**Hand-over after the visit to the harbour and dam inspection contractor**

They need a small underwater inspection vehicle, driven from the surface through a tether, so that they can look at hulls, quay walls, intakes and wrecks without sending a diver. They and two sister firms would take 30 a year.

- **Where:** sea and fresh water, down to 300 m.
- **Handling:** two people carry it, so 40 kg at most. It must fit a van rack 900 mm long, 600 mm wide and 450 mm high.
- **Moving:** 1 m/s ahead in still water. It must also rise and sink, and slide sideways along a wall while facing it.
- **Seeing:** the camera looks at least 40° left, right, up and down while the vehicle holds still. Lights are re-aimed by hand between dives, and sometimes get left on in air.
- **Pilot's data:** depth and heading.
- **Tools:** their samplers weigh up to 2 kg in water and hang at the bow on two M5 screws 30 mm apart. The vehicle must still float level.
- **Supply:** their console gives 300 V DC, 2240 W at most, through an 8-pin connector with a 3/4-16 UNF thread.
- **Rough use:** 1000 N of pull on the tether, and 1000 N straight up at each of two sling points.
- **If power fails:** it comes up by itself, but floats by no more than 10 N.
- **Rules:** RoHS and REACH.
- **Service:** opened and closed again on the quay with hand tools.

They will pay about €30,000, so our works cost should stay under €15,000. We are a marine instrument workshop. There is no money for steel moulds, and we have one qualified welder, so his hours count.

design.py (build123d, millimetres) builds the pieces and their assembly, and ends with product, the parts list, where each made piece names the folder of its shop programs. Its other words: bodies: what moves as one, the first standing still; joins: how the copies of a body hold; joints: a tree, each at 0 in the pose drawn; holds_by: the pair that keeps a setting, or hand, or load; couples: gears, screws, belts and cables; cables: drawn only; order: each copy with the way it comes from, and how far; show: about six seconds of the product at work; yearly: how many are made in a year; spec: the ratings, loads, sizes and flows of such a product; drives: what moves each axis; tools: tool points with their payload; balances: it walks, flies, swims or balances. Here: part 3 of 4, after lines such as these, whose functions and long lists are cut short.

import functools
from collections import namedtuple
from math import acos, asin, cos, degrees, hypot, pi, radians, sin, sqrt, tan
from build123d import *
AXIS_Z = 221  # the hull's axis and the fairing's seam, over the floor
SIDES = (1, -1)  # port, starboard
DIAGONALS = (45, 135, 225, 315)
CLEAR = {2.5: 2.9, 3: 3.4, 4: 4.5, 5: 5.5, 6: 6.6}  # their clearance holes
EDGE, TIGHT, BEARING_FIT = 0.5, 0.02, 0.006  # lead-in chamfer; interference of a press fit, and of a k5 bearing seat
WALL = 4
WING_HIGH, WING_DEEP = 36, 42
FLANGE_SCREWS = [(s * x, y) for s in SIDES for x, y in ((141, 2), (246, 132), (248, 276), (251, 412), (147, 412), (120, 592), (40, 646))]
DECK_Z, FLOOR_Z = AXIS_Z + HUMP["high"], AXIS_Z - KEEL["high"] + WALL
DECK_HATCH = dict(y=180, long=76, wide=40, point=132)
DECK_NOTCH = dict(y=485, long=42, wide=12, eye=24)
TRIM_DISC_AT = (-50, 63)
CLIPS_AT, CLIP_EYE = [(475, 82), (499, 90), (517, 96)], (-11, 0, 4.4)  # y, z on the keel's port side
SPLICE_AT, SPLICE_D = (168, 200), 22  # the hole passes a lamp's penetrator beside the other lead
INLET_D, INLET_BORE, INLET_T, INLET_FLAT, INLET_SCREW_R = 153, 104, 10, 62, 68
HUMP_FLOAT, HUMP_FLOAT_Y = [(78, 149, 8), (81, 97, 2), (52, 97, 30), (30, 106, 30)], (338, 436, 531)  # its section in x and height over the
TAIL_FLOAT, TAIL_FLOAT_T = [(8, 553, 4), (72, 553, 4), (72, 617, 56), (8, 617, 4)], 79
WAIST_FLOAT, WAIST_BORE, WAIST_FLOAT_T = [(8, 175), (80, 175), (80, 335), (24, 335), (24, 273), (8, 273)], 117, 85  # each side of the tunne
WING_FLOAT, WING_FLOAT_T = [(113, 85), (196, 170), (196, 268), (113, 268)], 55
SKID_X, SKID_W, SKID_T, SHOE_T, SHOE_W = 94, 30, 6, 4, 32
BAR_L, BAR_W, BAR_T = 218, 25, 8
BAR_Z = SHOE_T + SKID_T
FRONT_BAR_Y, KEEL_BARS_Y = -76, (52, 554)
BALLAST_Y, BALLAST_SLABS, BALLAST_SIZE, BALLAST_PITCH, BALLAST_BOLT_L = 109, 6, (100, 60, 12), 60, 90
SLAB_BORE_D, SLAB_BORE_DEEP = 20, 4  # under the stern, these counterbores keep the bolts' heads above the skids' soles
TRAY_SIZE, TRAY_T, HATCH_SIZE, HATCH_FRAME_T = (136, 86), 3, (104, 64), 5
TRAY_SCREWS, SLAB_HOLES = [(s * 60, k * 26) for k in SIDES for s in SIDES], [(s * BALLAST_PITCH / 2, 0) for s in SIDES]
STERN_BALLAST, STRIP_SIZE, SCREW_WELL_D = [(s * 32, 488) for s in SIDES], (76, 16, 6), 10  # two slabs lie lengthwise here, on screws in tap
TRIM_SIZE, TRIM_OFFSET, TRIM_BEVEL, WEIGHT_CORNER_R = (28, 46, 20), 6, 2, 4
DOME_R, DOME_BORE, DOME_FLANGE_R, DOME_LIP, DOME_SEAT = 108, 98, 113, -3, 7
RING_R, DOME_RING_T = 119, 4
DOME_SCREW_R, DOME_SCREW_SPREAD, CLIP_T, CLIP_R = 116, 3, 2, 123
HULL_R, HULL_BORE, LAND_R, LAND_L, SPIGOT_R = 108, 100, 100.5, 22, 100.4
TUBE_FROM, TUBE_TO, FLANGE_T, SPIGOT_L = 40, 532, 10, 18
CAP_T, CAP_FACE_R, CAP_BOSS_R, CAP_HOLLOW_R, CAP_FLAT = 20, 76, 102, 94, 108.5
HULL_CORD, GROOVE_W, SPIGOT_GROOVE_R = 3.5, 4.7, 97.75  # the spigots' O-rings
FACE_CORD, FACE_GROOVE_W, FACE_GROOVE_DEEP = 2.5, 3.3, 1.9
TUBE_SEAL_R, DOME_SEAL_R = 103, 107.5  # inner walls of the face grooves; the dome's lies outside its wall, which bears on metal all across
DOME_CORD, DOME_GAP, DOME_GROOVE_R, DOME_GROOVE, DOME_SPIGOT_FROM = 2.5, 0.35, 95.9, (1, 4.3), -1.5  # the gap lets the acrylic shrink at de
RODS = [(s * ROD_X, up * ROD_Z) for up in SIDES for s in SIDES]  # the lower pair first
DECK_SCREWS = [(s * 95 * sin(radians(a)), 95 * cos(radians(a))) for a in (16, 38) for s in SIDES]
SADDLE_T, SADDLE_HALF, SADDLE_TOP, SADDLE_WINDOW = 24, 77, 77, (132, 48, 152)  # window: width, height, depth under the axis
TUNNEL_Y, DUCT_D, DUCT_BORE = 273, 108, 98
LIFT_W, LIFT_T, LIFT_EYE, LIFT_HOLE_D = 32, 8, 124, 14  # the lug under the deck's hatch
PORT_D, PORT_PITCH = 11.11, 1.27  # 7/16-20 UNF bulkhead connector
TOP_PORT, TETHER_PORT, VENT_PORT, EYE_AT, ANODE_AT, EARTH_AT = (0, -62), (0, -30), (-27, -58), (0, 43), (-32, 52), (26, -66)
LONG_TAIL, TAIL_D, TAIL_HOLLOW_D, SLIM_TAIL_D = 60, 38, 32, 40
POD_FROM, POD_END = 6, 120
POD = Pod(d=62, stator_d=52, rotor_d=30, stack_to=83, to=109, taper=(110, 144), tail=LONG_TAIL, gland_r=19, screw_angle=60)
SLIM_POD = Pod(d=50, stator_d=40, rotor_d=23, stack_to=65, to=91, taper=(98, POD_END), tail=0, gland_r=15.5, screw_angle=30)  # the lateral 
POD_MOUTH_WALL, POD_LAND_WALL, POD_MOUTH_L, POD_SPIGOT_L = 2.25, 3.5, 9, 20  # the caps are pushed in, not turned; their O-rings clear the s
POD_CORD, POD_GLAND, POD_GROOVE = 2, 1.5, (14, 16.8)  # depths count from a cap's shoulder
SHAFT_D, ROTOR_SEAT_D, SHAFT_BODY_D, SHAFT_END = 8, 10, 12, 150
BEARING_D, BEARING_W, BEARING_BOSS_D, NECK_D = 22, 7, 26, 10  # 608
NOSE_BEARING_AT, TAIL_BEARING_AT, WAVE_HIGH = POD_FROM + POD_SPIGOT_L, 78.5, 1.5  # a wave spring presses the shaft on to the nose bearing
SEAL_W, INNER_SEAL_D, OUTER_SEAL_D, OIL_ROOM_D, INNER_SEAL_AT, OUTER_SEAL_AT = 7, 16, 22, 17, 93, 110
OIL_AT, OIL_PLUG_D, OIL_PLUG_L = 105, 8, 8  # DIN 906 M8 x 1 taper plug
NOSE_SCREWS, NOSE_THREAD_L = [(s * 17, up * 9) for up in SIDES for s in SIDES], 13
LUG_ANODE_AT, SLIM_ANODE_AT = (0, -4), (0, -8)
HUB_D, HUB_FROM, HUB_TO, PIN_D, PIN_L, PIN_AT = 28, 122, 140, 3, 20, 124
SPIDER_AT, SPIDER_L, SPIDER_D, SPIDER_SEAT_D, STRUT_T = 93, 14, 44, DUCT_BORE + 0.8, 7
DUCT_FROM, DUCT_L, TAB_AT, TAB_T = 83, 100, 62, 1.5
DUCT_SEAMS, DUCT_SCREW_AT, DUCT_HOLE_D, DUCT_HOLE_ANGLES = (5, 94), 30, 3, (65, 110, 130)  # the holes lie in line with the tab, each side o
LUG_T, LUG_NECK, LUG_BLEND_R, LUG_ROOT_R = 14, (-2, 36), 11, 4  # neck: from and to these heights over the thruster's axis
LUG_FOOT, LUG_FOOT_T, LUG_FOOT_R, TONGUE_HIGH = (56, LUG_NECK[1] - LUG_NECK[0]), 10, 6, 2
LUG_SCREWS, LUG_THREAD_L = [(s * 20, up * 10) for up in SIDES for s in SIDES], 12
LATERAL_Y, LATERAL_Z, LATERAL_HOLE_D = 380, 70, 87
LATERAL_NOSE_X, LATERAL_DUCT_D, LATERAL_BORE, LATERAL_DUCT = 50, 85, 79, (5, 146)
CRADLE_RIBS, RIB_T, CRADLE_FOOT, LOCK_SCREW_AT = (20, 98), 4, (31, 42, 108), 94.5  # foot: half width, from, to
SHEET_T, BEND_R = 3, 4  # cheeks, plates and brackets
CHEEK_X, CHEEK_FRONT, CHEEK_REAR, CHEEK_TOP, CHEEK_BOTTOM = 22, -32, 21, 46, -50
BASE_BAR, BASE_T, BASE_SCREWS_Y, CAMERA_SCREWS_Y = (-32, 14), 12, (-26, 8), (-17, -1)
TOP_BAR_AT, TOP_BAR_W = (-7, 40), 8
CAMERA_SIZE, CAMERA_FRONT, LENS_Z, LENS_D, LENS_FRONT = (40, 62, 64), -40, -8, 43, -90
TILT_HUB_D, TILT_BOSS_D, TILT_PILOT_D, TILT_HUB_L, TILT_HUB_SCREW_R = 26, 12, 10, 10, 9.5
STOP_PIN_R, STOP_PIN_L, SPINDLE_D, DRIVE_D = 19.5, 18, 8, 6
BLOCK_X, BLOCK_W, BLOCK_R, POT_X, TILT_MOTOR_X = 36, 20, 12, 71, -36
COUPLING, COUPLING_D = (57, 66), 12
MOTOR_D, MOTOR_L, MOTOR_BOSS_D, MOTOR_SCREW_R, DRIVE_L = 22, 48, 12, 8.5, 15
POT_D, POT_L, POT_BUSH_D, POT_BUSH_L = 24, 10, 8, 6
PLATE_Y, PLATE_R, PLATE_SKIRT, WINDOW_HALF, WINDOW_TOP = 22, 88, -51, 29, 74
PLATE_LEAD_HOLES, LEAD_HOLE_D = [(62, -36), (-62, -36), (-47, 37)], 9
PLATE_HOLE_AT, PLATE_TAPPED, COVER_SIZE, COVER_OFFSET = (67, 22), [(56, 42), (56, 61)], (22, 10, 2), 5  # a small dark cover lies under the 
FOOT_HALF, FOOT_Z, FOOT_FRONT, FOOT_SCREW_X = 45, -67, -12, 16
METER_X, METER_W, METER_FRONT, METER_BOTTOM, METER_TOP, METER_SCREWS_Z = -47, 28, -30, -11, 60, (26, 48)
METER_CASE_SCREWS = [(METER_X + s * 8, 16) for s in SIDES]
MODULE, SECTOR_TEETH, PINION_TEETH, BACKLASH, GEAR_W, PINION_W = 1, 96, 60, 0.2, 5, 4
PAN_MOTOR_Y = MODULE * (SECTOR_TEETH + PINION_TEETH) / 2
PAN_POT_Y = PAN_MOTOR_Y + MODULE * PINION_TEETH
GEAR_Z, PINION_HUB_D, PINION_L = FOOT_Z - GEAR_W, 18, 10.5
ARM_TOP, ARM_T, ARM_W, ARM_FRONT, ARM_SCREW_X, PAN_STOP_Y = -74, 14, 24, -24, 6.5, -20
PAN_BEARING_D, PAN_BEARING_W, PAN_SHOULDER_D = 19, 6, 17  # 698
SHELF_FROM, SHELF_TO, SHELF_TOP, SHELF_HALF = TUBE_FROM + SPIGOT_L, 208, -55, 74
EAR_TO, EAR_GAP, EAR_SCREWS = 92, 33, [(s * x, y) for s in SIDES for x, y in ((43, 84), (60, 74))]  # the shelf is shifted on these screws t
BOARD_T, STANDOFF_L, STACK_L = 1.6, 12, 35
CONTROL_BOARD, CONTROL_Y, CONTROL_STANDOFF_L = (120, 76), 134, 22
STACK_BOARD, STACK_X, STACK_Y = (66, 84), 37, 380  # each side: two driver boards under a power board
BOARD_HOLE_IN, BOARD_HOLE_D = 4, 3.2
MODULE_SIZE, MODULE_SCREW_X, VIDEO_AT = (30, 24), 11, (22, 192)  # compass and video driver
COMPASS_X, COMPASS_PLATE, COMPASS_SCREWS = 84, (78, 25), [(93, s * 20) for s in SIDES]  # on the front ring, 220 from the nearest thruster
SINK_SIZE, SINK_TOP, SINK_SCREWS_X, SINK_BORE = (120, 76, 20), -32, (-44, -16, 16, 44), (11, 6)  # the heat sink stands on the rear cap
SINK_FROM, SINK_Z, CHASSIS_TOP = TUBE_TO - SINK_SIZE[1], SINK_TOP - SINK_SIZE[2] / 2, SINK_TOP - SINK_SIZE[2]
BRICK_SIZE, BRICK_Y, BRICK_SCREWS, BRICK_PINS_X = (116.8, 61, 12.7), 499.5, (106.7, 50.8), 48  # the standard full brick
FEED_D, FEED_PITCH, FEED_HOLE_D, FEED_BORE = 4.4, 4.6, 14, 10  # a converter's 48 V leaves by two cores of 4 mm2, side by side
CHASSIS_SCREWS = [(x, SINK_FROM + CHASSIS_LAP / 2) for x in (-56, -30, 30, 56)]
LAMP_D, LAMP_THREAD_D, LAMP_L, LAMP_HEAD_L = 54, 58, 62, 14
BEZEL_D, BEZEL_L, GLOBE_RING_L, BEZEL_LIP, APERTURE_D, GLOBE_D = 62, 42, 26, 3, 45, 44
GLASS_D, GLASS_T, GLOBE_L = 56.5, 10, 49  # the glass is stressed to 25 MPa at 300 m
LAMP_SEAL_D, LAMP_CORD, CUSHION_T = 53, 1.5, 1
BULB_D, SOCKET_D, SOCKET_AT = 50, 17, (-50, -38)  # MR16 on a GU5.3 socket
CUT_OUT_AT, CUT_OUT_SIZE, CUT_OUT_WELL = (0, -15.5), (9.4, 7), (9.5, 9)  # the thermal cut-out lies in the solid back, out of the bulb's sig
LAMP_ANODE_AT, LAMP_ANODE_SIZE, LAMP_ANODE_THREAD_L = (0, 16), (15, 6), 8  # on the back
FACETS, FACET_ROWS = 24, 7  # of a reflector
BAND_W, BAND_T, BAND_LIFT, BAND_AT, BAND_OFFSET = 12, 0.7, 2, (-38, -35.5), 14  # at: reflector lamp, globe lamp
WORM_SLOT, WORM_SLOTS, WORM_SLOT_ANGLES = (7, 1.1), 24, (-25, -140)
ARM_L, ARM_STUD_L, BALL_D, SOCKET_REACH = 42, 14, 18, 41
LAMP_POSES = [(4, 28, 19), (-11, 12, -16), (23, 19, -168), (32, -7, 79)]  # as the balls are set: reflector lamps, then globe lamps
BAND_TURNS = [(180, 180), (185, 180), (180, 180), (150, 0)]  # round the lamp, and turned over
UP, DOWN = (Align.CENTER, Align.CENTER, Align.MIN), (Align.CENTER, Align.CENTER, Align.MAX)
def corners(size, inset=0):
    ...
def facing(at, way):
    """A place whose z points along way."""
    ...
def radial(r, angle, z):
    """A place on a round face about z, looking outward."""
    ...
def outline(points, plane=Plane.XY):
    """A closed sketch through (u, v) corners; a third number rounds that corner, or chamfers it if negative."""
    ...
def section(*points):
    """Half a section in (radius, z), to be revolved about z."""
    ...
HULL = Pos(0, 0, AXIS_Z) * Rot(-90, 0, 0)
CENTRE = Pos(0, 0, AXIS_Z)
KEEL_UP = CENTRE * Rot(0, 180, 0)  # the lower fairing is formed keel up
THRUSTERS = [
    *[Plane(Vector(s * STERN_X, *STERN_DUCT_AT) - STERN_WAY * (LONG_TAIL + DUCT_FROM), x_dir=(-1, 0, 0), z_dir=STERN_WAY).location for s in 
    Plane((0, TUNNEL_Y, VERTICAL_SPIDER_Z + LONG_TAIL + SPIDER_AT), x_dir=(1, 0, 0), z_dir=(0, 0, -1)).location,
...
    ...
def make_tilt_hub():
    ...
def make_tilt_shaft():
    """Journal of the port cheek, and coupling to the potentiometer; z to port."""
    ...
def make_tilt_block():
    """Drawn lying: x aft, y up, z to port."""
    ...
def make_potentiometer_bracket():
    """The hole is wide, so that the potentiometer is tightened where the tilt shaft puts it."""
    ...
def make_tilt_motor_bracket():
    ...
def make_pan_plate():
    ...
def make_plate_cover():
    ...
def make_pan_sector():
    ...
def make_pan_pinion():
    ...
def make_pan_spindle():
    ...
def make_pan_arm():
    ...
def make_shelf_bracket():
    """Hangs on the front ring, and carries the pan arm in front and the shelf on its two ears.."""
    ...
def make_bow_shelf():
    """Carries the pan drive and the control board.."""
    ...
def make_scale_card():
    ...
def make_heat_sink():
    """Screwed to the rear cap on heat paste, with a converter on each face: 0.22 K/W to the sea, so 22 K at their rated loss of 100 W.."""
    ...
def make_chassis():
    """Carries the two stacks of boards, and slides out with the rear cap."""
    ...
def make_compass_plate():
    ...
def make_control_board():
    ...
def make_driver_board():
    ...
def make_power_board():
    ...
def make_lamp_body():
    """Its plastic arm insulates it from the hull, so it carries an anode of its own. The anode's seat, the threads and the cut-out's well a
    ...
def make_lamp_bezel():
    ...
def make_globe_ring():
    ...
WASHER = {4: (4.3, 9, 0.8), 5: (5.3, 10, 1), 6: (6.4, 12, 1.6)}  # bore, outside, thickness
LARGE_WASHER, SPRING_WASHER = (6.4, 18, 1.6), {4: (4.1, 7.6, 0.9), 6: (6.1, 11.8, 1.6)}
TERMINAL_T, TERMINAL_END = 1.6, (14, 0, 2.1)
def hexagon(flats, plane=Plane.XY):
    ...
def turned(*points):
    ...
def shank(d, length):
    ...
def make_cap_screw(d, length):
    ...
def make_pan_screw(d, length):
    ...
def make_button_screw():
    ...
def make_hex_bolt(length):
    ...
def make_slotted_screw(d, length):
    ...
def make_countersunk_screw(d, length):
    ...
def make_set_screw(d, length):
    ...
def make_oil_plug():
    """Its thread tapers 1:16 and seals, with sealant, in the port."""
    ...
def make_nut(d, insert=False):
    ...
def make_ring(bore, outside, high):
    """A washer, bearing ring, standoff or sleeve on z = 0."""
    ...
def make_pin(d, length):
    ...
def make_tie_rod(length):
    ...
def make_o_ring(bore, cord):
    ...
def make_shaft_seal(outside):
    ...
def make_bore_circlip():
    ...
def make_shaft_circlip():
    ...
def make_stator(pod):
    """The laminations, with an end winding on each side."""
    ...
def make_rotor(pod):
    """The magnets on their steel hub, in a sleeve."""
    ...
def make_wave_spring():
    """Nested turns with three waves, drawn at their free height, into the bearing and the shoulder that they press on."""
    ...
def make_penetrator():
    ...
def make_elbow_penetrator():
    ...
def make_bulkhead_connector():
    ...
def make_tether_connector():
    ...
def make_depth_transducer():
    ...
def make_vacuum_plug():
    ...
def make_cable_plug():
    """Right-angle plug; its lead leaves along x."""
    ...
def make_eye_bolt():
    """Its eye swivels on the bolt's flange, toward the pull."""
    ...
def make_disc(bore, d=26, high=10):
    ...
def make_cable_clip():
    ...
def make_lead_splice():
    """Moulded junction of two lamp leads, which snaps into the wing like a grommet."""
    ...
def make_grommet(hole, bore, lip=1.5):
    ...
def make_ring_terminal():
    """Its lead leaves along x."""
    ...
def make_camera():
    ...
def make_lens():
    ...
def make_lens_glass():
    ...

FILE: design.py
def make_gearmotor():
    with BuildPart() as motor:
        revolve(section((0, -MOTOR_L), (MOTOR_D / 2, -MOTOR_L, -1), (MOTOR_D / 2, 0), (MOTOR_BOSS_D / 2, 0), (MOTOR_BOSS_D / 2, 2), (DRIVE_D / 2 + 0.03, 2), (DRIVE_D / 2 + 0.03, -6), (0, -6)), axis=Axis.Z)
        with Locations(*[(s * MOTOR_SCREW_R, 0) for s in SIDES]):
            Cylinder(1.25, 5, align=DOWN, mode=Mode.SUBTRACT)
    return motor.part


def make_drive_shaft():
    """The D shaft of a gearmotor or potentiometer, its flat toward +x."""
    with BuildPart() as shaft:
        revolve(section((0, -5.9), (DRIVE_D / 2, -5.9), (DRIVE_D / 2, DRIVE_L, -0.3), (0, DRIVE_L)), axis=Axis.Z)
        with Locations((DRIVE_D / 2, 0, DRIVE_L)):
            Box(1, DRIVE_D, 11, align=DOWN, mode=Mode.SUBTRACT)
    return shaft.part


def make_potentiometer():
    with BuildPart() as pot:
        revolve(section((0, -POT_L), (POT_D / 2, -POT_L, 1), (POT_D / 2, 0), (POT_BUSH_D / 2, 0), (POT_BUSH_D / 2, POT_BUSH_L), (DRIVE_D / 2 + 0.03, POT_BUSH_L), (DRIVE_D / 2 + 0.03, -6), (0, -6)), axis=Axis.Z)
        with Locations(*[(x, -POT_D / 2 - 1, -4) for x in (-6, 0, 6)]):
            Box(2.5, 10, 0.6)
    return pot.part


def make_thin_nut(d, flats, high):
    with BuildPart() as nut:
        extrude(hexagon(flats), amount=high)
        Cylinder(d / 2, 3 * high, mode=Mode.SUBTRACT)
    return nut.part


def make_tilt_bush():
    return turned((3.02, -7), (4, -7, -EDGE), (4, 0), (6, 0), (6, 0.9), (3.02, 0.9))


def make_meter():
    with BuildPart() as meter:
        side = [(METER_FRONT, METER_BOTTOM), (METER_FRONT + 14, METER_BOTTOM), (METER_FRONT + 14, 16), (PLATE_Y, 16), (PLATE_Y, METER_TOP), (METER_FRONT, METER_TOP)]
        extrude(outline(side, Plane.YZ.offset(METER_X)), amount=METER_W / 2, both=True)
        with Locations(*[facing((METER_X, PLATE_Y, z), (0, 1, 0)) for z in METER_SCREWS_Z]):
            Hole(1.5, 8)
        with Locations(facing((PLATE_LEAD_HOLES[2][0], PLATE_Y, PLATE_LEAD_HOLES[2][1]), (0, 1, 0))):  # well of the terminals
            Hole(6.5, 4)
        with Locations(*[(x, y, METER_TOP) for x, y in METER_CASE_SCREWS]):
            Hole(1.25, 8)
    return meter.part


def make_module():
    with BuildPart() as module:
        Box(*MODULE_SIZE, BOARD_T, align=UP)
        Box(12, MODULE_SIZE[1] - 4, BOARD_T + 3, align=UP)
        with Locations(*[(s * MODULE_SCREW_X, 0) for s in SIDES]):
            Cylinder(BOARD_HOLE_D / 2, 10, mode=Mode.SUBTRACT)
    return module.part


def make_converter():
    """On its baseplate; its input pins lie toward -x, its output pins toward +x."""
    with BuildPart() as brick:
        Box(*BRICK_SIZE, align=UP)
        with Locations(*[(x, y, 3) for x, y in corners(BRICK_SCREWS)]):
            Box(11, 11, BRICK_SIZE[2], align=UP, mode=Mode.SUBTRACT)
            Cylinder(CLEAR[3] / 2, 8, mode=Mode.SUBTRACT)
    return brick.part


def make_stack_standoff():
    with BuildPart() as standoff:
        extrude(hexagon(5.5), amount=STACK_L)
        Cylinder(1.5, 6, align=DOWN)
        with Locations((0, 0, STACK_L)):
            Hole(1.5, 7)
    return standoff.part


def make_packet(size):
    with BuildPart() as packet:
        Box(*size, align=UP)
        fillet(packet.edges().filter_by(Axis.Z), 2)
    return packet.part

def make_reflector_bulb():
    r = BULB_D / 2
    bowl = Edge.make_three_point_arc((6, -25), (16, -15.5), (r - 3, -0.1))
    with BuildPart() as bulb:
        with BuildSketch(Plane.XZ):
            with BuildLine():
                ThreePointArc((r - 2, -2.1), (18, -17), (8, -28))
                Polyline((8, -28), (7, SOCKET_AT[1]), (0, SOCKET_AT[1]), (0, -0.1), (r, -0.1), (r, -2.1), (r - 2, -2.1))
            make_face()
        revolve(axis=Axis.Z)
        for row in (bowl @ (k / FACET_ROWS) for k in range(FACET_ROWS + 1)):
            with BuildSketch(Plane.XY.offset(row.Y)):
                RegularPolygon(row.X, FACETS)
        loft(ruled=True, mode=Mode.SUBTRACT)
        revolve(section((0, -26), (3, -26), (3, -11), (0, -9)), axis=Axis.Z)
        with Locations(*[(s * 5.3 / 2, 0, SOCKET_AT[1]) for s in SIDES]):
            Cylinder(0.75, 7, align=DOWN)
    return bulb.part


def make_capsule_bulb():
    with BuildPart() as bulb:
        revolve(section((0, SOCKET_AT[1]), (7, SOCKET_AT[1]), (7, -24), (5, -20), (5, 8), (7, 12), (7, 28, 6), (0, 28)), axis=Axis.Z)
        with Locations(*[(s * 5.3 / 2, 0, SOCKET_AT[1]) for s in SIDES]):
            Cylinder(0.75, 7, align=DOWN)
    return bulb.part


def make_lamp_socket():
    with BuildPart() as socket:
        with Locations((0, 0, SOCKET_AT[0])):
            Cylinder(SOCKET_D / 2, SOCKET_AT[1] - SOCKET_AT[0], align=UP)
        with Locations(*[(s * 5.3 / 2, 0, SOCKET_AT[1]) for s in SIDES]):
            Cylinder(0.75, 8, align=DOWN, mode=Mode.SUBTRACT)
    return socket.part


def make_cut_out():
    """A bimetal disc in a steel can, which senses through its floor; its two leads leave at the top."""
    d, high = CUT_OUT_SIZE
    return turned((0, 0), (d / 2, 0, -0.3), (d / 2, high, 1), (0, high))


def make_lamp_glass():
    return turned((0, 0), (GLASS_D / 2, 0, -0.3), (GLASS_D / 2, GLASS_T, -0.3), (0, GLASS_T))


def make_lamp_globe():
    r = GLOBE_D / 2
    return turned((r - 4, 0), (GLASS_D / 2, 0), (GLASS_D / 2, GLASS_T), (r, GLASS_T), (r, GLOBE_L, r - 2), (0, GLOBE_L), (0, GLOBE_L - 4), (r - 4, GLOBE_L - 4, r - 6))


def make_lamp_arm():
    """Threaded base, one link and the ball that the lamp turns on."""
    with BuildPart() as arm:
        revolve(section(*shank(10, ARM_STUD_L), (5, 0), (9, 0), (9, 14), (7, 22), (7, 27), (4, ARM_L - 11), (4, ARM_L), (0, ARM_L)), axis=Axis.Z)
        extrude(hexagon(21), amount=10)
        with Locations((0, 0, 18)):
            Sphere(11)
        with Locations((0, 0, ARM_L)):
            Sphere(BALL_D / 2)
    return arm.part


def band_ring(t, wide):
    """The band's track round the lamp and the socket's foot."""
    return Pos(0, 0, -wide / 2) * make_ring(LAMP_D + BAND_LIFT, LAMP_D + BAND_LIFT + 2 * t, wide)


def make_arm_socket():
    """About the ball's centre; the lamp lies along y in its foot, which has a slot for the band."""
    track = band_ring(BAND_T + 0.2, BAND_W + 0.4)
    with BuildPart() as socket:
        Sphere(BALL_D / 2 + 2.5)
        split(bisect_by=Plane.XY.offset(-2))
        Cylinder(7, 12, align=UP)
        with Locations((0, -7, BALL_D / 2 + 1)):
            Box(14, BAND_OFFSET + BAND_W / 2 + 9, 6, align=(Align.CENTER, Align.MIN, Align.MIN))
        Sphere(BALL_D / 2, mode=Mode.SUBTRACT)
        with Locations(LAMP_SEAT):
            Cylinder(LAMP_D / 2, 80, mode=Mode.SUBTRACT)
        add(BAND_SEAT * track, mode=Mode.SUBTRACT)
    return socket.part


def make_band_clamp():
    ring, r, (first, last) = band_ring(BAND_T, BAND_W), (LAMP_D + BAND_LIFT) / 2, WORM_SLOT_ANGLES
    with BuildPart() as band:
        add(ring)
        with Locations(*[radial(r, first + (last - first) * k / (WORM_SLOTS - 1), 0) for k in range(WORM_SLOTS)]):
            Box(*WORM_SLOT, 4 * BAND_T, mode=Mode.SUBTRACT)
        worm = facing((r + 4.5, 0, 0), (0, 1, 0))
        with Locations(worm):
            Cylinder(4.4, 16)
            Cylinder(2.5, 16, align=UP)
            with Locations((0, 0, 11)):
                Cylinder(4.8, 1, align=UP)
        extrude(hexagon(8, Plane(worm).offset(12)), amount=4.5)
        with Locations(worm * Pos(0, 0, 14) * Rot(0, 0, 45)):
            Box(1.2, 12, 4, align=UP, mode=Mode.SUBTRACT)
    return band.part


# ---------------------------------------------------------------- places

FLIP = Rot(180, 0, 0)
AFT, FORE, PORT, STARBOARD, ABOVE, BELOW = (0, 1, 0), (0, -1, 0), (1, 0, 0), (-1, 0, 0), (0, 0, 1), (0, 0, -1)
CAP_FACE = TUBE_TO + CAP_T
ROD_LENGTHS = (547, 520)  # the lower rods also carry the saddles
STUDS = [(s * SKID_X, y) for y in (FRONT_BAR_Y, *KEEL_BARS_Y) for s in SIDES]  # the first is the short one
LAMP_SOCKETS = [arm * Pos(0, 0, ARM_L) * Rot(*pose) for arm, pose in zip(LAMP_ARMS, LAMP_POSES)]
BAND_PLACES = [socket * BAND_SEAT * Rot(0, 0, turn) * Rot(over, 0, 0) for socket, (turn, over) in zip(LAMP_SOCKETS, BAND_TURNS)]
LAMPS = [socket * LAMP_SEAT * Rot(0, 180 * (k // 2), 0) * Pos(0, 0, -BAND_AT[k // 2]) for k, socket in enumerate(LAMP_SOCKETS)]
SIDE_VIEW = Plane.YZ.location  # for what is drawn with x aft and y up
TILT_HUBS = [CENTRE * Plane((s * (CHEEK_X + SHEET_T), 0, 0), x_dir=FORE, z_dir=(s, 0, 0)).location for s in SIDES]
GEARMOTORS = [
    CENTRE * Plane((0, PAN_MOTOR_Y, SHELF_TOP), x_dir=PORT, z_dir=BELOW).location,
    CENTRE * Plane((TILT_MOTOR_X - SHEET_T, 0, 0), x_dir=FORE, z_dir=PORT).location,
]
POTS = [CENTRE * Plane((0, PAN_POT_Y, SHELF_TOP), x_dir=PORT, z_dir=BELOW).location, CENTRE * Plane((POT_X + SHEET_T, 0, 0), x_dir=FORE, z_dir=STARBOARD).location]
PINION_TURNS = (180 / PINION_TEETH, 0)  # a gap of the first faces the sector
PINIONS = [CENTRE * Pos(0, y, GEAR_Z) * Rot(0, 0, turn) for y, turn in zip((PAN_MOTOR_Y, PAN_POT_Y), PINION_TURNS)]
TILT_SHAFT = CENTRE * Plane((0, 0, 0), x_dir=FORE, z_dir=PORT).location
FLAT_R, SET_SCREW_L, PINION_SCREW_L = DRIVE_D / 2 - 0.5, 4, 6
PINION_SCREWS = [place * radial(FLAT_R + PINION_SCREW_L, 0, PINION_L - 3) for place in PINIONS]
SET_SCREWS = [
    *[place * radial(r + SET_SCREW_L, 0, TILT_HUB_L - 3.5) for place, r in zip(TILT_HUBS, (DRIVE_D / 2 - 0.01, FLAT_R))],
    TILT_SHAFT * radial(FLAT_R + SET_SCREW_L, 0, COUPLING[1] - 3.5),
]
CHASSIS_UNDER = CHASSIS_TOP - SHEET_T
STACK = [CENTRE * Pos(s * STACK_X, STACK_Y, CHASSIS_UNDER + STANDOFF_L + level * (BOARD_T + STACK_L)) for level in (2, 1, 0) for s in SIDES]
POWERS, DRIVERS = STACK[:2], STACK[2:]
CONTROL = CENTRE * Pos(0, CONTROL_Y, SHELF_TOP - SHEET_T + CONTROL_STANDOFF_L)
VIDEO = CENTRE * Pos(*VIDEO_AT, SHELF_TOP - SHEET_T + STANDOFF_L)
COMPASS = HULL * Pos(COMPASS_X, 0, SHELF_FROM + STANDOFF_L) * Rot(0, 0, 90)
BRICKS = [CENTRE * seat for seat in BRICK_SEATS]
BOARD_SCREWS = [
    *[board * Pos(x, y, BOARD_T) for board, size in zip((*POWERS, CONTROL), (STACK_BOARD, STACK_BOARD, CONTROL_BOARD)) for x, y in corners(size, BOARD_HOLE_IN)],
    *[module * Pos(s * MODULE_SCREW_X, 0, BOARD_T) for module in (VIDEO, COMPASS) for s in SIDES],
]
LOOM_CLIPS = [CENTRE * Pos(x, y, z) * Rot(0, 0, 180 * (x > 0)) for z, places in ((CHASSIS_TOP, CHASSIS_CLIPS), (SHELF_TOP, SHELF_CLIPS)) for x, y in places]
PLUGS = [HULL * Pos(x, y, CAP_FACE) * Rot(0, 0, turn) for (x, y), turn in zip(CONNECTOR_PORTS, (0, 180, 0, 180, 90, -90))]
NOSE_GLANDS = [place * Pos(0, pod.gland_r) * Rot(0, 180, 0) for place, pod in zip(THRUSTERS, PODS)]
POD_SCREWS = [place * seat for place, pod in zip(THRUSTERS, PODS) for face, way in ((pod.to, -1), (POD_FROM, 1)) for seat in pod_screws(pod, pod.d / 2, face, way)]
POD_SEALS = [place * Pos(0, 0, z) for place, pod in zip(THRUSTERS, PODS) for z in (pod.to - sum(POD_GROOVE) / 2, POD_FROM + sum(POD_GROOVE) / 2)]
ANODES = [HULL * Pos(*ANODE_AT, CAP_FACE), *[place * Pos(*LUG_ANODE_AT, -LUG_T) * FLIP for place in THRUSTERS[:2]], THRUSTERS[3] * Pos(*SLIM_ANODE_AT) * FLIP]
LAMP_ANODES = [place * Pos(*LAMP_ANODE_AT, -LAMP_L) * FLIP for place in LAMPS]
CUT_OUT_FLOOR = SOCKET_AT[1] - CUT_OUT_WELL[1]
LAMP_GLANDS = [place * Pos(0, 0, -LAMP_L) * FLIP for place in LAMPS]
SPLICES = [Pos(s * SPLICE_AT[0], SPLICE_AT[1], AXIS_Z - WING_DEEP + WALL) for s in SIDES]
CLIP_SEATS = [on_keel_side(1, y, z) for y, z in CLIPS_AT]
CLIP_PLACES = [seat * Pos(0, 0, -WALL) * FLIP * Rot(0, 0, -18.5) for seat in CLIP_SEATS]
TRIM_DISC = on_keel_front(*TRIM_DISC_AT)
DUCT_TABS = [place * Pos(0, 0, DUCT_FROM) * Plane((0, DUCT_D / 2, TAB_AT), x_dir=(-1, 0, 0), z_dir=(0, 1, 0)).location for place in TAILS[:2]]
STRUT_SCREWS = [place * radial(DUCT_D / 2, a, SPIDER_AT) for place in TAILS[:3] for a in DIAGONALS]
LOCK_SEAT = Pos(LATERAL_NOSE_X - LOCK_SCREW_AT, LATERAL_Y, FLOOR_Z - WALL) * FLIP
HUMP_FLOATS = [[CENTRE * Plane((0, y, 0), x_dir=(s, 0, 0), z_dir=(0, -s, 0)).location for s, y in zip(SIDES, (end - 1, start))] for start, end in zip(HUMP_FLOAT_Y, HUMP_FLOAT_Y[1:])]
DUCT_SCREWS = [place * radial(DUCT_D / 2, 90, DUCT_FROM + DUCT_SCREW_AT) for place in TAILS[:2]]
OIL_PLUGS = [place * radial(TAIL_D / 2 - 0.5, 0, OIL_AT) for place in TAILS]
TAIL_BEARINGS = [place * Pos(0, 0, TAIL_BEARING_AT) for place in TAILS]
EARTH = HULL * Pos(*EARTH_AT, TUBE_TO) * FLIP * Rot(0, 0, -90)
SKID_SEATS = [Pos(x, y, BAR_Z + BAR_T + (TRIM_SIZE[2] if k == 3 else 0)) for k, (x, y) in enumerate(STUDS)]
TRAY = Pos(0, BALLAST_Y, FLOOR_Z - WALL)  # its upper face
BALLAST_SEATS = [TRAY * Pos(x, y, BALLAST_SLABS * BALLAST_SIZE[2] - SLAB_BORE_DEEP) for x, y in SLAB_HOLES]
STERN_SEATS = [Pos(x, y, FLOOR_Z - WALL) * FLIP for x, y in STERN_SCREWS]
LEAK_PROBES = [CENTRE * Plane((0, y, z), x_dir=PORT, z_dir=way).location for y, z, way in ((SHELF_FROM + SHEET_T, -92, AFT), (TUBE_TO - SPIGOT_L, -94, FORE))]  # the tunnel parts the bilge in two
DESICCANT_AT = (-25, 190, SHELF_TOP)
PLATE_COVER, PLATE_STUD = (CENTRE * Plane((x, PLATE_Y, z), x_dir=PORT, z_dir=FORE).location for x, z in PLATE_TAPPED)

if __name__ == "__main__":
    skid, shoe, crossbar_, saddle, lug, wing_float = make_skid(), make_skid_shoe(), make_keel_crossbar(), make_saddle(), make_thruster_lug(), make_wing_float()
    fore_float, aft_float, waist_float, nut_strip, stern_bolt = make_hump_float(), make_aft_hump_float(), make_waist_float(), make_nut_strip(), make_hex_bolt(20)
    housing, nose, tail_cone, shaft, spider, duct = make_thruster_housing(), make_nose_cap(), make_tail_cone(), make_thruster_shaft(), make_spider(), make_stern_duct()
    right_hand, tab, dome_clip, cheek, tilt_hub, pinion = make_right_hand_propeller(), make_duct_tab(), make_dome_clip(), make_cheek(), make_tilt_hub(), make_pan_pinion()
    lamp_body, bezel, globe_ring, driver, power_board = make_lamp_body(), make_lamp_bezel(), make_globe_ring(), make_driver_board(), make_power_board()
    grommet, band, tail_float, oil_plug, ballast_bolt = make_grommet(LEAD_HOLE_D, 6), make_band_clamp(), make_tail_float(), make_oil_plug(), make_hex_bolt(BALLAST_BOLT_L)
    pan_screw, cap_screw, nut, ring, pin, o_ring, seal, set_screw, countersunk, rod = map(
        functools.cache, (make_pan_screw, make_cap_screw, make_nut, make_ring, make_pin, make_o_ring, make_shaft_seal, make_set_screw, make_countersunk_screw, make_tie_rod)
    )
    stator, rotor, wave_spring, bore_circlip, penetrator, button_screw = make_stator(POD), make_rotor(POD), make_wave_spring(), make_bore_circlip(), make_penetrator(), make_button_screw()
    anode, lamp_anode, cut_out, connector_nut, leak_probe = make_disc(CLEAR[5]), make_disc(CLEAR[4], *LAMP_ANODE_SIZE), make_cut_out(), make_thin_nut(PORT_D, 17.5, 6.4), make_packet((16, 10, 3))
    connector, plug, cable_clip, splice, converter, stack_standoff = make_bulkhead_connector(), make_cable_plug(), make_cable_clip(), make_lead_splice(), make_converter(), make_stack_standoff()
    gearmotor, potentiometer, pot_nut, motor_shaft, pot_shaft = make_gearmotor(), make_potentiometer(), make_thin_nut(POT_BUSH_D, 11, 2.5), make_drive_shaft(), make_drive_shaft()
    lamp_arm, arm_socket, lamp_socket, reflector, capsule, glass, globe = make_lamp_arm(), make_arm_socket(), make_lamp_socket(), make_reflector_bulb(), make_capsule_bulb(), make_lamp_glass(), make_lamp_globe()
    ballast = make_ballast_weight()
    bearings = [place for tail, thruster in zip(TAIL_BEARINGS, THRUSTERS) for place in (tail, thruster * Pos(0, 0, NOSE_BEARING_AT))]
    pan_bearings = [CENTRE * Pos(0, 0, ARM_TOP - k * PAN_BEARING_W) for k in (1, 2)]
    face_seal_z, pod_seal = FACE_GROOVE_DEEP / 2, lambda pod: o_ring(pod.d - 2 * (POD_LAND_WALL + POD_GLAND), POD_CORD)
    lens = CENTRE * facing((0, CAMERA_FRONT - 8, LENS_Z), FORE)
    posts = [*[CENTRE * Pos(x, y, z) for z, places in ((CHASSIS_UNDER, STACK_POSTS), (SHELF_TOP - SHEET_T, VIDEO_POSTS)) for x, y in places], *[HULL * Pos(x, y, SHELF_FROM) for x, y in COMPASS_POSTS]]

    assembly = Compound(children=[
        CENTRE * make_upper_fairing(),  # Upper fairing
        KEEL_UP * make_lower_fairing(),  # Lower fairing
        EYE_SEAT * make_tether_ring(),  # Tether ring
        *[Pos(x, y, AXIS_Z + WALL) * pan_screw(4, 16) for x, y in FLANGE_SCREWS],  # Flange screw
        *[Pos(x, y, AXIS_Z - WALL) * FLIP * nut(4, True) for x, y in FLANGE_SCREWS],  # Flange nut
        Pos(0, TUNNEL_Y, DECK_Z) * make_inlet_ring(),  # Inlet ring
        *[Pos(x, TUNNEL_Y + y, DECK_Z + INLET_T) * pan_screw(4, 20) for x, y in INLET_SCREWS],  # Inlet screw
        *[Pos(x, TUNNEL_Y + y, DECK_Z - WALL) * FLIP * nut(4, True) for x, y in INLET_SCREWS],  # Inlet nut
        *[place * fore_float for place in HUMP_FLOATS[0]],  # Hump float
        *[place * aft_float for place in HUMP_FLOATS[1]],  # Aft hump float
        *[CENTRE * Pos(0, 0, WING_HIGH - WALL) * place * wing_float for place in (Pos(0, 0, -WING_FLOAT_T), Rot(0, 180, 0))],  # Wing float
        *[Pos(0, 0, DECK_Z - WALL) * place * tail_float for place in (Pos(0, 0, -TAIL_FLOAT_T), Rot(0, 180, 0))],  # Tail float
        Pos(0, 0, FLOOR_Z + STRIP_SIZE[2]) * make_keel_float(),  # Keel float
        *[Pos(0, 0, FLOOR_Z) * place * waist_float for place in (Pos(), Pos(0, 0, WAIST_FLOAT_T) * Rot(0, 180, 0))],  # Waist float
        *[Pos(s * SKID_X, 0) * skid for s in SIDES],  # Skid
        *[Pos(s * SKID_X, 0) * shoe for s in SIDES],  # Skid shoe
        Pos(0, FRONT_BAR_Y, BAR_Z) * make_front_crossbar(),  # Front crossbar
        Pos(0, FRONT_BAR_Y, BAR_Z + BAR_T) * countersunk(4, BAR_T),  # Blanking screw
        *[Pos(0, y, BAR_Z) * crossbar_ for y in KEEL_BARS_Y],  # Keel crossbar
        Pos(*STUDS[0], SHOE_T) * FLIP * countersunk(5, 25),  # Short skid stud
        *[Pos(x, y, SHOE_T) * FLIP * countersunk(5, 45) for x, y in STUDS[1:]],  # Skid stud
        *[seat * ring(*WASHER[5]) for seat in SKID_SEATS],  # Skid washer
        *[seat * Pos(0, 0, WASHER[5][2]) * nut(5, True) for seat in SKID_SEATS],  # Skid nut
        Pos(STUDS[3][0] - TRIM_OFFSET, STUDS[3][1], BAR_Z + BAR_T) * make_trim_weight(),  # Trim weight
        *[Pos(x, y, BAR_Z) * FLIP * ring(*SPRING_WASHER[6]) for x, y in KEEL_BOLTS],  # Keel spring washer
        *[Pos(x, y, BAR_Z - SPRING_WASHER[6][2]) * FLIP * cap_screw(6, 30) for x, y in KEEL_BOLTS],  # Keel bolt
        *[Pos(x, y, FLOOR_Z) * Rot(0, 0, 90) * nut_strip for x, y in STERN_BALLAST],  # Nut strip
        *[seat * Pos(0, 0, LARGE_WASHER[2]) * stern_bolt for seat in STERN_SEATS],  # Stern ballast bolt
        TRAY * Pos(0, 0, WALL) * make_hatch_frame(),  # Hatch frame
        TRAY * Pos(0, 0, -TRAY_T) * make_ballast_tray(),  # Ballast tray
        *[TRAY * Pos(x, y, -TRAY_T) * FLIP * pan_screw(5, 14) for x, y in TRAY_SCREWS],  # Tray screw
        *[TRAY * Pos(0, 0, k * BALLAST_SIZE[2]) * ballast for k in range(BALLAST_SLABS)],  # Ballast weight
        *[seat * ring(*LARGE_WASHER) for seat in (*BALLAST_SEATS, *[HULL * Pos(x, y, TUBE_TO + FLANGE_T + SADDLE_T) for x, y in RODS[:2]], *STERN_SEATS)],  # Large washer
        *[TRAY * Pos(x, y, -TRAY_T) * FLIP * ballast_bolt for x, y in SLAB_HOLES],  # Ballast bolt
        *[seat * Pos(0, 0, LARGE_WASHER[2]) * nut(6, True) for seat in BALLAST_SEATS],  # Ballast nut
        TRIM_DISC * Pos(0, 0, -WALL) * FLIP * make_trim_disc(),  # Trim disc
        TRIM_DISC * make_slotted_screw(5, 14),  # Trim screw
        *[place * pan_screw(5, 14) for place in CLIP_SEATS],  # Keel screw
        *[place * Pos(0, 0, -SHEET_T) * FLIP * pan_screw(5, 14) for place in LOOM_CLIPS],  # Loom screw
        *[place * cable_clip for place in CLIP_PLACES + LOOM_CLIPS],  # Cable clip
        *[place * Pos(0, 0, 2.4) * nut(5, True) for place in CLIP_PLACES + LOOM_CLIPS],  # Clip nut
        *[place * splice for place in SPLICES],  # Lamp lead grommet
        HULL * make_pressure_tube(),  # Pressure tube
        Pos(0, TUNNEL_Y) * make_tunnel(),  # Tunnel
        CENTRE * make_port_thruster_pad(),  # Port thruster pad
        CENTRE * make_starboard_thruster_pad(),  # Starboard thruster pad
        *[place * lug for place in LUGS],  # Thruster lug
        *[place * LUG_SOLE * Pos(x, y, LUG_FOOT_T) * cap_screw(6, 20) for place in LUGS for x, y in LUG_SCREWS],  # Lug screw, thread lock
        CENTRE * Plane.XZ.offset(-DECK_HATCH["y"] - LIFT_T / 2).location * make_lifting_lug(),  # Lifting lug
        CENTRE * Pos(0, DECK_NOTCH["y"], HULL_R) * make_lifting_socket(),  # Lifting socket
        HULL * make_front_ring(),  # Front ring
        HULL * make_rear_cap(),  # Rear cap
        HULL * make_dome(),  # Dome
        HULL * make_dome_ring(),  # Dome ring
        *[HULL * Pos(0, 0, DOME_LIP - DOME_RING_T - CLIP_T) * Rot(0, 0, a) * dome_clip for a in DIAGONALS],  # Dome clip
        *[HULL * Pos(x, y, DOME_LIP - DOME_RING_T - CLIP_T) * FLIP * pan_screw(3, 25) for x, y in DOME_SCREWS],  # Dome screw
        HULL * Pos(0, 0, DOME_SEAT + face_seal_z) * o_ring(2 * DOME_SEAL_R, FACE_CORD),  # Dome face O-ring
        *[HULL * Pos(0, 0, z) * o_ring(2 * TUBE_SEAL_R, FACE_CORD) for z in (TUBE_FROM - face_seal_z, TUBE_TO + face_seal_z)],  # Face O-ring
        *[HULL * Pos(0, 0, z) * o_ring(2 * SPIGOT_GROOVE_R, HULL_CORD) for z in (TUBE_FROM + 6 + GROOVE_W / 2, TUBE_TO - 6 - GROOVE_W / 2)],  # Spigot O-ring
        HULL * Pos(0, 0, sum(DOME_GROOVE) / 2) * o_ring(2 * DOME_GROOVE_R, DOME_CORD),  # Dome O-ring
        *[HULL * Pos(0, 0, z) * saddle for z in (TUBE_FROM, TUBE_TO + FLANGE_T)],  # Saddle
        *[HULL * Pos(x, y, TUBE_FROM - FLANGE_T + ROD_LENGTHS[0]) * rod(ROD_LENGTHS[0]) for x, y in RODS[:2]],  # Lower tie rod
        *[HULL * Pos(x, y, TUBE_FROM - FLANGE_T + ROD_LENGTHS[1]) * rod(ROD_LENGTHS[1]) for x, y in RODS[2:]],  # Upper tie rod

        *[HULL * Pos(x, y, TUBE_TO + FLANGE_T + (SADDLE_T + LARGE_WASHER[2] if y > 0 else 0)) * nut(6, True) for x, y in RODS],  # Tie rod nut
        *[place * connector for place in PLUGS],  # Bulkhead connector
        *[HULL * Pos(x, y, TUBE_TO) * FLIP * connector_nut for x, y in CONNECTOR_PORTS],  # Connector nut
        *[place * plug for place in PLUGS],  # Cable plug
        HULL * Pos(*TETHER_PORT, CAP_FACE) * make_tether_connector(),  # Tether connector
        HULL * Pos(*DEPTH_PORT, CAP_FACE) * make_depth_transducer(),  # Depth transducer
        HULL * Pos(*VENT_PORT, CAP_FACE) * make_vacuum_plug(),  # Vacuum plug
        HULL * Pos(*EYE_AT, CAP_FACE) * make_eye_bolt(),  # Tether eye
        *[place * anode for place in ANODES],  # Hull anode
        *[place * Pos(0, 0, 10) * cap_screw(5, 18) for place in ANODES],  # Anode screw
        EARTH * make_ring_terminal(),  # Earth terminal
        EARTH * Pos(0, 0, TERMINAL_T) * ring(*SPRING_WASHER[4]),  # Earth spring washer
        EARTH * Pos(0, 0, TERMINAL_T + SPRING_WASHER[4][2]) * cap_screw(4, 10),  # Earth screw
        *[place * housing for place in THRUSTERS[:3]],  # Thruster housing
        THRUSTERS[3] * make_slim_housing(),  # Slim housing
        *[place * nose for place in THRUSTERS[:3]],  # Nose cap
        THRUSTERS[3] * make_slim_nose_cap(),  # Slim nose cap
        *[place * tail_cone for place in THRUSTERS[:3]],  # Tail cone
        THRUSTERS[3] * make_short_tail_cone(),  # Short tail cone
        *[place * button_screw for place in POD_SCREWS],  # Pod screw, thread lock
        *[place * pod_seal(POD) for place in POD_SEALS[:6]],  # Thruster O-ring
        *[place * pod_seal(SLIM_POD) for place in POD_SEALS[6:]],  # Slim O-ring
        *[place * stator for place in THRUSTERS[:3]],  # Thruster stator
        THRUSTERS[3] * make_stator(SLIM_POD),  # Slim stator
        *[place * rotor for place in THRUSTERS[:3]],  # Thruster rotor
        THRUSTERS[3] * make_rotor(SLIM_POD),  # Slim rotor
        *[place * shaft for place in THRUSTERS[:3]],  # Thruster shaft
        THRUSTERS[3] * make_short_thruster_shaft(),  # Short thruster shaft
        *[place * ring(SHAFT_D, 12.5, BEARING_W) for place in bearings],  # Thruster bearing inner ring
        *[place * ring(12.9, BEARING_D, BEARING_W) for place in bearings],  # Thruster bearing outer ring
        *[place * Pos(0, 0, BEARING_W) * wave_spring for place in TAIL_BEARINGS],  # Wave spring
        *[place * Pos(0, 0, OUTER_SEAL_AT + SEAL_W + 0.05) * bore_circlip for place in TAILS],  # Bore circlip
        pan_bearings[1] * Pos(0, 0, -0.85) * make_shaft_circlip(),  # Shaft circlip
        *[place * Pos(0, 0, INNER_SEAL_AT) * seal(INNER_SEAL_D) for place in TAILS],  # Inner shaft seal
        *[place * Pos(0, 0, OUTER_SEAL_AT) * seal(OUTER_SEAL_D) for place in TAILS],  # Outer shaft seal
        *[place * oil_plug for place in OIL_PLUGS],  # Oil plug
        *[place * penetrator for place in (*NOSE_GLANDS[:3], *LAMP_GLANDS)],  # Penetrator
        NOSE_GLANDS[3] * make_elbow_penetrator(),  # Elbow penetrator
        TAILS[0] * make_left_hand_propeller(),  # Left-hand propeller
        *[place * right_hand for place in TAILS[1:3]],  # Right-hand propeller
        TAILS[3] * make_lateral_propeller(),  # Lateral propeller
        *[place * radial(-PIN_L / 2, 0, PIN_AT) * pin(PIN_D, PIN_L) for place in TAILS],  # Drive pin
        *[place * Pos(0, 0, HUB_TO) * ring(*WASHER[6]) for place in TAILS],  # Propeller washer
        *[place * Pos(0, 0, HUB_TO + WASHER[6][2]) * nut(6, True) for place in TAILS],  # Propeller nut
        *[place * Pos(0, 0, SPIDER_AT) * spider for place in TAILS[:3]],  # Strut spider
        *[place * pan_screw(4, 40) for place in STRUT_SCREWS],  # Strut screw, thread lock
        *[place * Pos(0, 0, DUCT_FROM) * duct for place in TAILS[:2]],  # Stern duct
        *[place * pan_screw(3, 5) for place in DUCT_SCREWS],  # Duct screw
        *[place * tab for place in DUCT_TABS],  # Duct tab
        *[place * Pos(0, 0, TAB_T) * cap_screw(4, 12) for place in DUCT_TABS],  # Tab screw
        *[place * Pos(0, 0, (DUCT_BORE - DUCT_D) / 2 - 0.13) * FLIP * nut(4, True) for place in DUCT_TABS],  # Tab nut
        *[place * Pos(x, y, -LUG_T) * FLIP * cap_screw(5, 25) for place in THRUSTERS[:2] for x, y in NOSE_SCREWS],  # Nose screw, thread lock
        THRUSTERS[3] * make_lateral_cradle(),  # Lateral cradle
        LOCK_SEAT * ring(*WASHER[4]),  # Collar washer
        LOCK_SEAT * Pos(0, 0, WASHER[4][2]) * pan_screw(4, 35),  # Collar screw, locking patch
        *[Pos(x, y, FLOOR_Z - WALL) * FLIP * pan_screw(4.2, 13) for x, y in CRADLE_FEET],  # Cradle screw
        CENTRE * make_shelf_bracket(),  # Shelf bracket
        HULL * Pos(0, 0, SHELF_FROM) * make_compass_plate(),  # Compass plate
        *[HULL * Pos(x, y, SHELF_FROM + SHEET_T) * cap_screw(3, 8) for x, y in DECK_SCREWS + COMPASS_SCREWS],  # Bracket screw
        CENTRE * make_bow_shelf(),  # Bow shelf
        *[CENTRE * Pos(x, y, SHELF_TOP) * cap_screw(4, 12) for x, y in EAR_SCREWS],  # Shelf screw
        *[CENTRE * Pos(x, y, SHELF_TOP - 2 * SHEET_T) * FLIP * nut(4, True) for x, y in EAR_SCREWS],  # Shelf nut
        CENTRE * Pos(0, 0, ARM_TOP) * make_pan_arm(),  # Pan arm
        *[CENTRE * facing((s * ARM_SCREW_X, SHELF_FROM + SHEET_T, ARM_TOP - ARM_T / 2), AFT) * cap_screw(4, 12) for s in SIDES],  # Arm screw
        *[place * ring(SPINDLE_D, 11.5, PAN_BEARING_W) for place in pan_bearings],  # Pan bearing inner ring
        *[place * ring(11.9, PAN_BEARING_D, PAN_BEARING_W) for place in pan_bearings],  # Pan bearing outer ring
        CENTRE * make_pan_spindle(),  # Pan spindle
        CENTRE * Pos(0, 0, GEAR_Z) * make_pan_sector(),  # Pan sector
        *[place * pinion for place in PINIONS],  # Pan pinion
        CENTRE * make_pan_plate(),  # Pan plate
        PLATE_COVER * make_plate_cover(),  # Plate cover
        *[place * pan_screw(3, 5) for place in (PLATE_COVER * Pos(0, 0, COVER_SIZE[2]), PLATE_STUD)],  # Cover screw
        *[CENTRE * Pos(s * FOOT_SCREW_X, 0, FOOT_Z + SHEET_T) * pan_screw(4, 8) for s in SIDES],  # Foot screw, thread lock
        *[CENTRE * facing((x, PLATE_Y + SHEET_T, z), AFT) * cap_screw(3, 10) for x, z in PLATE_SCREWS],  # Plate screw
        *[CENTRE * facing((x, PLATE_Y + SHEET_T, z), AFT) * cap_screw(3, 6) for x, z in ANGLE_SCREWS],  # Angle screw, thread lock
        *[CENTRE * place * pin(PIN_D, STOP_PIN_L) for place in (Pos(0, PAN_STOP_Y, FOOT_Z - 1 - STOP_PIN_L), *[facing((CHEEK_X, 0, s * STOP_PIN_R), PORT) for s in SIDES])],  # Stop pin
        *[place * gearmotor for place in GEARMOTORS],  # Camera gearmotor
        *[place * Rot(0, 0, -turn) * motor_shaft for place, turn in zip(GEARMOTORS, PINION_TURNS)],  # Camera gearmotor shaft
        *[place * Pos(s * MOTOR_SCREW_R, 0, SHEET_T) * pan_screw(2.5, 6) for place in GEARMOTORS for s in SIDES],  # Gearmotor screw
        *[place * Rot(0, 0, turn) * potentiometer for place, turn in zip(POTS, (180, 0))],  # Potentiometer
        *[place * pot_shaft for place in POTS],  # Potentiometer shaft
        *[place * Pos(0, 0, SHEET_T) * pot_nut for place in POTS],  # Potentiometer nut
        *[place * set_screw(3, SET_SCREW_L) for place in SET_SCREWS],  # Set screw, thread lock
        *[place * set_screw(3, PINION_SCREW_L) for place in PINION_SCREWS],  # Pinion screw, locking patch
        CENTRE * Pos(BLOCK_X, 0) * SIDE_VIEW * make_tilt_block(),  # Tilt block
        CENTRE * facing((BLOCK_X, 0, 0), STARBOARD) * make_tilt_bush(),  # Tilt bush
        CENTRE * Pos(POT_X, 0) * make_potentiometer_bracket(),  # Potentiometer bracket
        CENTRE * Pos(TILT_MOTOR_X, 0) * Rot(0, 180, 0) * make_tilt_motor_bracket(),  # Tilt motor bracket
        CENTRE * make_meter(),  # Depth meter
        *[CENTRE * Pos(x, y, METER_TOP) * pan_screw(2.5, 6) for x, y in METER_CASE_SCREWS],  # Meter screw
        CENTRE * Plane.XZ.offset(-METER_FRONT).location * Pos(METER_X, (METER_TOP + METER_BOTTOM) / 2) * make_scale_card(),  # Scale card
        *[CENTRE * Pos(x, 0) * SIDE_VIEW * cheek for x in (CHEEK_X, -CHEEK_X - SHEET_T)],  # Cheek
        CENTRE * Pos(0, 0, CHEEK_BOTTOM) * make_camera_base(),  # Camera base
        CENTRE * Pos(0, *TOP_BAR_AT) * make_cheek_bar(),  # Cheek bar
        *[CENTRE * facing((s * (CHEEK_X + SHEET_T), y, z), (s, 0, 0)) * pan_screw(3, 8) for s in SIDES for y, z in CHEEK_SCREWS],  # Cheek screw
        *[place * tilt_hub for place in TILT_HUBS],  # Tilt hub
        *[place * Pos(0, s * TILT_HUB_SCREW_R, 3) * pan_screw(3, 6) for place in TILT_HUBS for s in SIDES],  # Hub screw, thread lock
        TILT_SHAFT * make_tilt_shaft(),  # Tilt shaft
        CENTRE * make_camera(),  # Camera
        *[CENTRE * Pos(0, y, CHEEK_BOTTOM + 5) * FLIP * cap_screw(4, 12) for y in CAMERA_SCREWS_Y],  # Camera screw
        lens * make_lens(),  # Lens barrel
        lens * Pos(0, 0, CAMERA_FRONT - 17 - LENS_FRONT) * make_lens_glass(),  # Lens glass
        CENTRE * make_heat_sink(),  # Heat sink
        *[CENTRE * facing((x, SINK_FROM + SINK_BORE[1], SINK_Z), FORE) * cap_screw(6, 80) for x in SINK_SCREWS_X],  # Sink screw
        CENTRE * make_chassis(),  # Chassis
        *[CENTRE * Pos(x, y, CHASSIS_UNDER) * FLIP * cap_screw(4, 10) for x, y in CHASSIS_SCREWS],  # Chassis screw
        *[place * converter for place in BRICKS],  # Power converter
        *[CENTRE * place * Pos(0, 0, 3) * pan_screw(3, 8) for place in BRICK_HOLES],  # Converter screw
        *[place * ring(3, POST_D, STANDOFF_L) for place in posts],  # Standoff
        *[CENTRE * Pos(x, y, SHELF_TOP - SHEET_T) * ring(3, POST_D, CONTROL_STANDOFF_L) for x, y in CONTROL_POSTS],  # Long standoff
        *[board * Pos(x, y, BOARD_T) * stack_standoff for board in DRIVERS for x, y in corners(STACK_BOARD, BOARD_HOLE_IN)],  # Stacking standoff
        *[place * driver for place in DRIVERS],  # Driver board
        *[place * power_board for place in POWERS],  # Power board
        CONTROL * make_control_board(),  # Control board
        VIDEO * make_module(),  # Video line driver
        COMPASS * make_module(),  # Compass
        *[place * pan_screw(3, 6) for place in BOARD_SCREWS],  # Board screw
        *[CENTRE * place * grommet for place in (*[facing((x, PLATE_Y, z), AFT) for x, z in PLATE_LEAD_HOLES], Pos(*SUPPLY_RISER, CHASSIS_UNDER))],  # Grommet
        CENTRE * Pos(*FEED_RISER, CHASSIS_UNDER) * make_grommet(FEED_HOLE_D, FEED_BORE, 1),  # Feed grommet
        *[place * leak_probe for place in LEAK_PROBES],  # Leak probe
        CENTRE * Pos(*DESICCANT_AT) * make_packet((26, 28, 10)),  # Desiccant
        *[place * lamp_arm for place in LAMP_ARMS],  # Lamp arm
        *[place * Pos(0, 0, -WALL - (0.3 if k < 2 else 0)) * FLIP * Rot(0, 0, 90) * nut(10) for k, place in enumerate(LAMP_ARMS)],  # Lamp arm nut
        *[place * arm_socket for place in LAMP_SOCKETS],  # Lamp arm socket
        *[place * band for place in BAND_PLACES],  # Band clamp
        *[place * lamp_body for place in LAMPS],  # Lamp body
        *[place * lamp_socket for place in LAMPS],  # Lamp socket
        *[place * Pos(*CUT_OUT_AT, CUT_OUT_FLOOR) * cut_out for place in LAMPS],  # Thermal cut-out
        *[place * lamp_anode for place in LAMP_ANODES],  # Small anode
        *[place * Pos(0, 0, LAMP_ANODE_SIZE[1]) * pan_screw(4, 12) for place in LAMP_ANODES],  # Small anode screw
        *[place * Pos(0, 0, -0.375 * LAMP_CORD) * o_ring(LAMP_SEAL_D, LAMP_CORD) for place in LAMPS],  # Lamp O-ring
        *[place * Pos(0, 0, GLASS_T - 0.075 * CUSHION_T) * ring(46, 56, CUSHION_T) for place in LAMPS],  # Glass gasket
        *[place * reflector for place in LAMPS[:2]],  # Reflector bulb
        *[place * glass for place in LAMPS[:2]],  # Lamp glass
        *[place * bezel for place in LAMPS[:2]],  # Lamp bezel
        *[place * capsule for place in LAMPS[2:]],  # Capsule bulb
        *[place * globe for place in LAMPS[2:]],  # Lamp globe
        *[place * globe_ring for place in LAMPS[2:]],  # Globe ring
    ])


# ---------------------------------------------------------------- product


def each(name, *numbers):
    return [f"{name}-{k}" for k in numbers]


def run(name, first, last):
    return each(name, *range(first, last + 1))


def axis_of(place, way=1):
    return [round(way * v, 4) for v in Plane(place).z_dir]


def spot(place, *point):
    return [round(v, 2) for v in (place * Pos(*point)).position]


def put(copies, way=None, travel=40, **more):
    step = {"put": [copies] if isinstance(copies, str) else copies, **more}
    return {**step, "from": list(way), "travel": travel} if way else step


def group(name, *steps):
    return {"group": name, "steps": list(steps)}


def thread(male, d, pitch, start, end):
    start, end = ([0, 0, p] if isinstance(p, (int, float)) else list(p) for p in (start, end))
    return {"male": male, "d": d, "pitch": pitch, "from": start, "to": end}


def made(name, material, finish, **more):
    return {name: {"folder": name.lower().replace(" ", "_").replace("-", "_"), "material": material, "finish": finish, **more}}


def bought(name, sold_as, material, finish, grams=None, **more):
    return {name: {"bought": sold_as, "material": material, "finish": finish, **({"grams": grams} if grams else {}), **more}}


ALU, SHEET, STAINLESS, ACETAL, BRASS = "aluminium 6061-T6", "aluminium 5052-H32", "stainless steel 316", "acetal (POM)", "brass C360"
BLACK, YELLOW, STEEL, FOAM = "#1c1d1f anodised aluminium", "#f7d400 plastic", "stainless steel", "#c9772a foam"
FASTENERS = {
    "Flange screw": "ISO7045 M4x16", "Flange nut": "ISO10511 M4", "Inlet screw": "ISO7045 M4x20", "Inlet nut": "ISO10511 M4", "Short skid stud": "ISO10642 M5x25", "Skid stud": "ISO10642 M5x45",
    "Skid washer": "ISO7089 M5", "Skid nut": "ISO7040 M5", "Keel bolt": "ISO4762 M6x30", "Ballast bolt": f"ISO4017 M6x{BALLAST_BOLT_L}", "Ballast nut": "ISO7040 M6", "Keel screw": "ISO7045 M5x14", "Clip nut": "ISO7040 M5",
    "Dome screw": "ISO7045 M3x25", "Lower tie rod": f"ROD M6x{ROD_LENGTHS[0]}", "Upper tie rod": f"ROD M6x{ROD_LENGTHS[1]}", "Tie rod nut": "ISO7040 M6", "Anode screw": "ISO4762 M5x18", "Earth screw": "ISO4762 M4x10",
    "Drive pin": "ISO2338 3x20", "Propeller washer": "ISO7089 M6", "Propeller nut": "ISO7040 M6", "Strut screw, thread lock": "ISO7045 M4x40", "Tab screw": "ISO4762 M4x12", "Tab nut": "ISO10511 M4",
    "Nose screw, thread lock": "ISO4762 M5x25", "Lug screw, thread lock": "ISO4762 M6x20", "Collar washer": "ISO7089 M4", "Collar screw, locking patch": "ISO7045 M4x35", "Cradle screw": "TAPPING 4.2x13",
    "Bracket screw": "ISO4762 M3x8", "Shelf screw": "ISO4762 M4x12", "Shelf nut": "ISO10511 M4", "Arm screw": "ISO4762 M4x12", "Foot screw, thread lock": "ISO7045 M4x8",
    "Plate screw": "ISO4762 M3x10", "Angle screw, thread lock": "ISO4762 M3x6", "Stop pin": "ISO2338 3x18", "Gearmotor screw": "ISO7045 M2.5x6",
    "Set screw, thread lock": f"ISO4026 M3x{SET_SCREW_L}", "Pinion screw, locking patch": f"ISO4026 M3x{PINION_SCREW_L}", "Cheek screw": "ISO7045 M3x8", "Hub screw, thread lock": "ISO7045 M3x6",
    "Camera screw": "ISO4762 M4x12", "Chassis screw": "ISO4762 M4x10", "Converter screw": "ISO7045 M3x8", "Board screw": "ISO7045 M3x6", "Lamp arm nut": "ISO4032 M10",
    "Pod screw, thread lock": "ISO7380 M4x8", "Tray screw": "ISO7045 M5x14", "Stern ballast bolt": "ISO4017 M6x20", "Loom screw": "ISO7045 M5x14", "Sink screw": "ISO4762 M6x80", "Duct screw": "ISO7045 M3x5", "Cover screw": "ISO7045 M3x5",
    "Small anode screw": "ISO7045 M4x12", "Blanking screw": f"ISO10642 M4x{BAR_T}", "Meter screw": "ISO7045 M2.5x6", "Standoff": f"STANDOFF M3x{STANDOFF_L}", "Long standoff": f"STANDOFF M3x{CONTROL_STANDOFF_L}",
}
O_RINGS = {  # the radial ones are stretched 2% into their grooves, and drawn so
    "Face O-ring": "ORING 206x2.5", "Dome face O-ring": "ORING 215x2.5", "Spigot O-ring": "ORING 192x3.5", "Dome O-ring": "ORING 188x2.5", "Thruster O-ring": "ORING 51x2", "Slim O-ring": "ORING 39x2",
}
MOTOR_KIT = "frameless brushless motor 52 x 54, 48 V, 0.14 N m/A, 1.1 ohm, 0.95 N m at 2750 rpm in a cooled housing, 275 W"
SLIM_MOTOR_KIT = "frameless brushless motor 40 x 36, 48 V, 0.115 N m/A, 3 ohm, 0.4 N m at 3000 rpm in a cooled housing, 125 W"
GEARMOTOR = "planetary gear motor 22 mm, 12 V, 5 rpm, 0.4 N m, 409:1, with slip clutch and suppression capacitors"
POTENTIOMETER = "rotary potentiometer 24 mm, 10k linear, D shaft 15, M8"
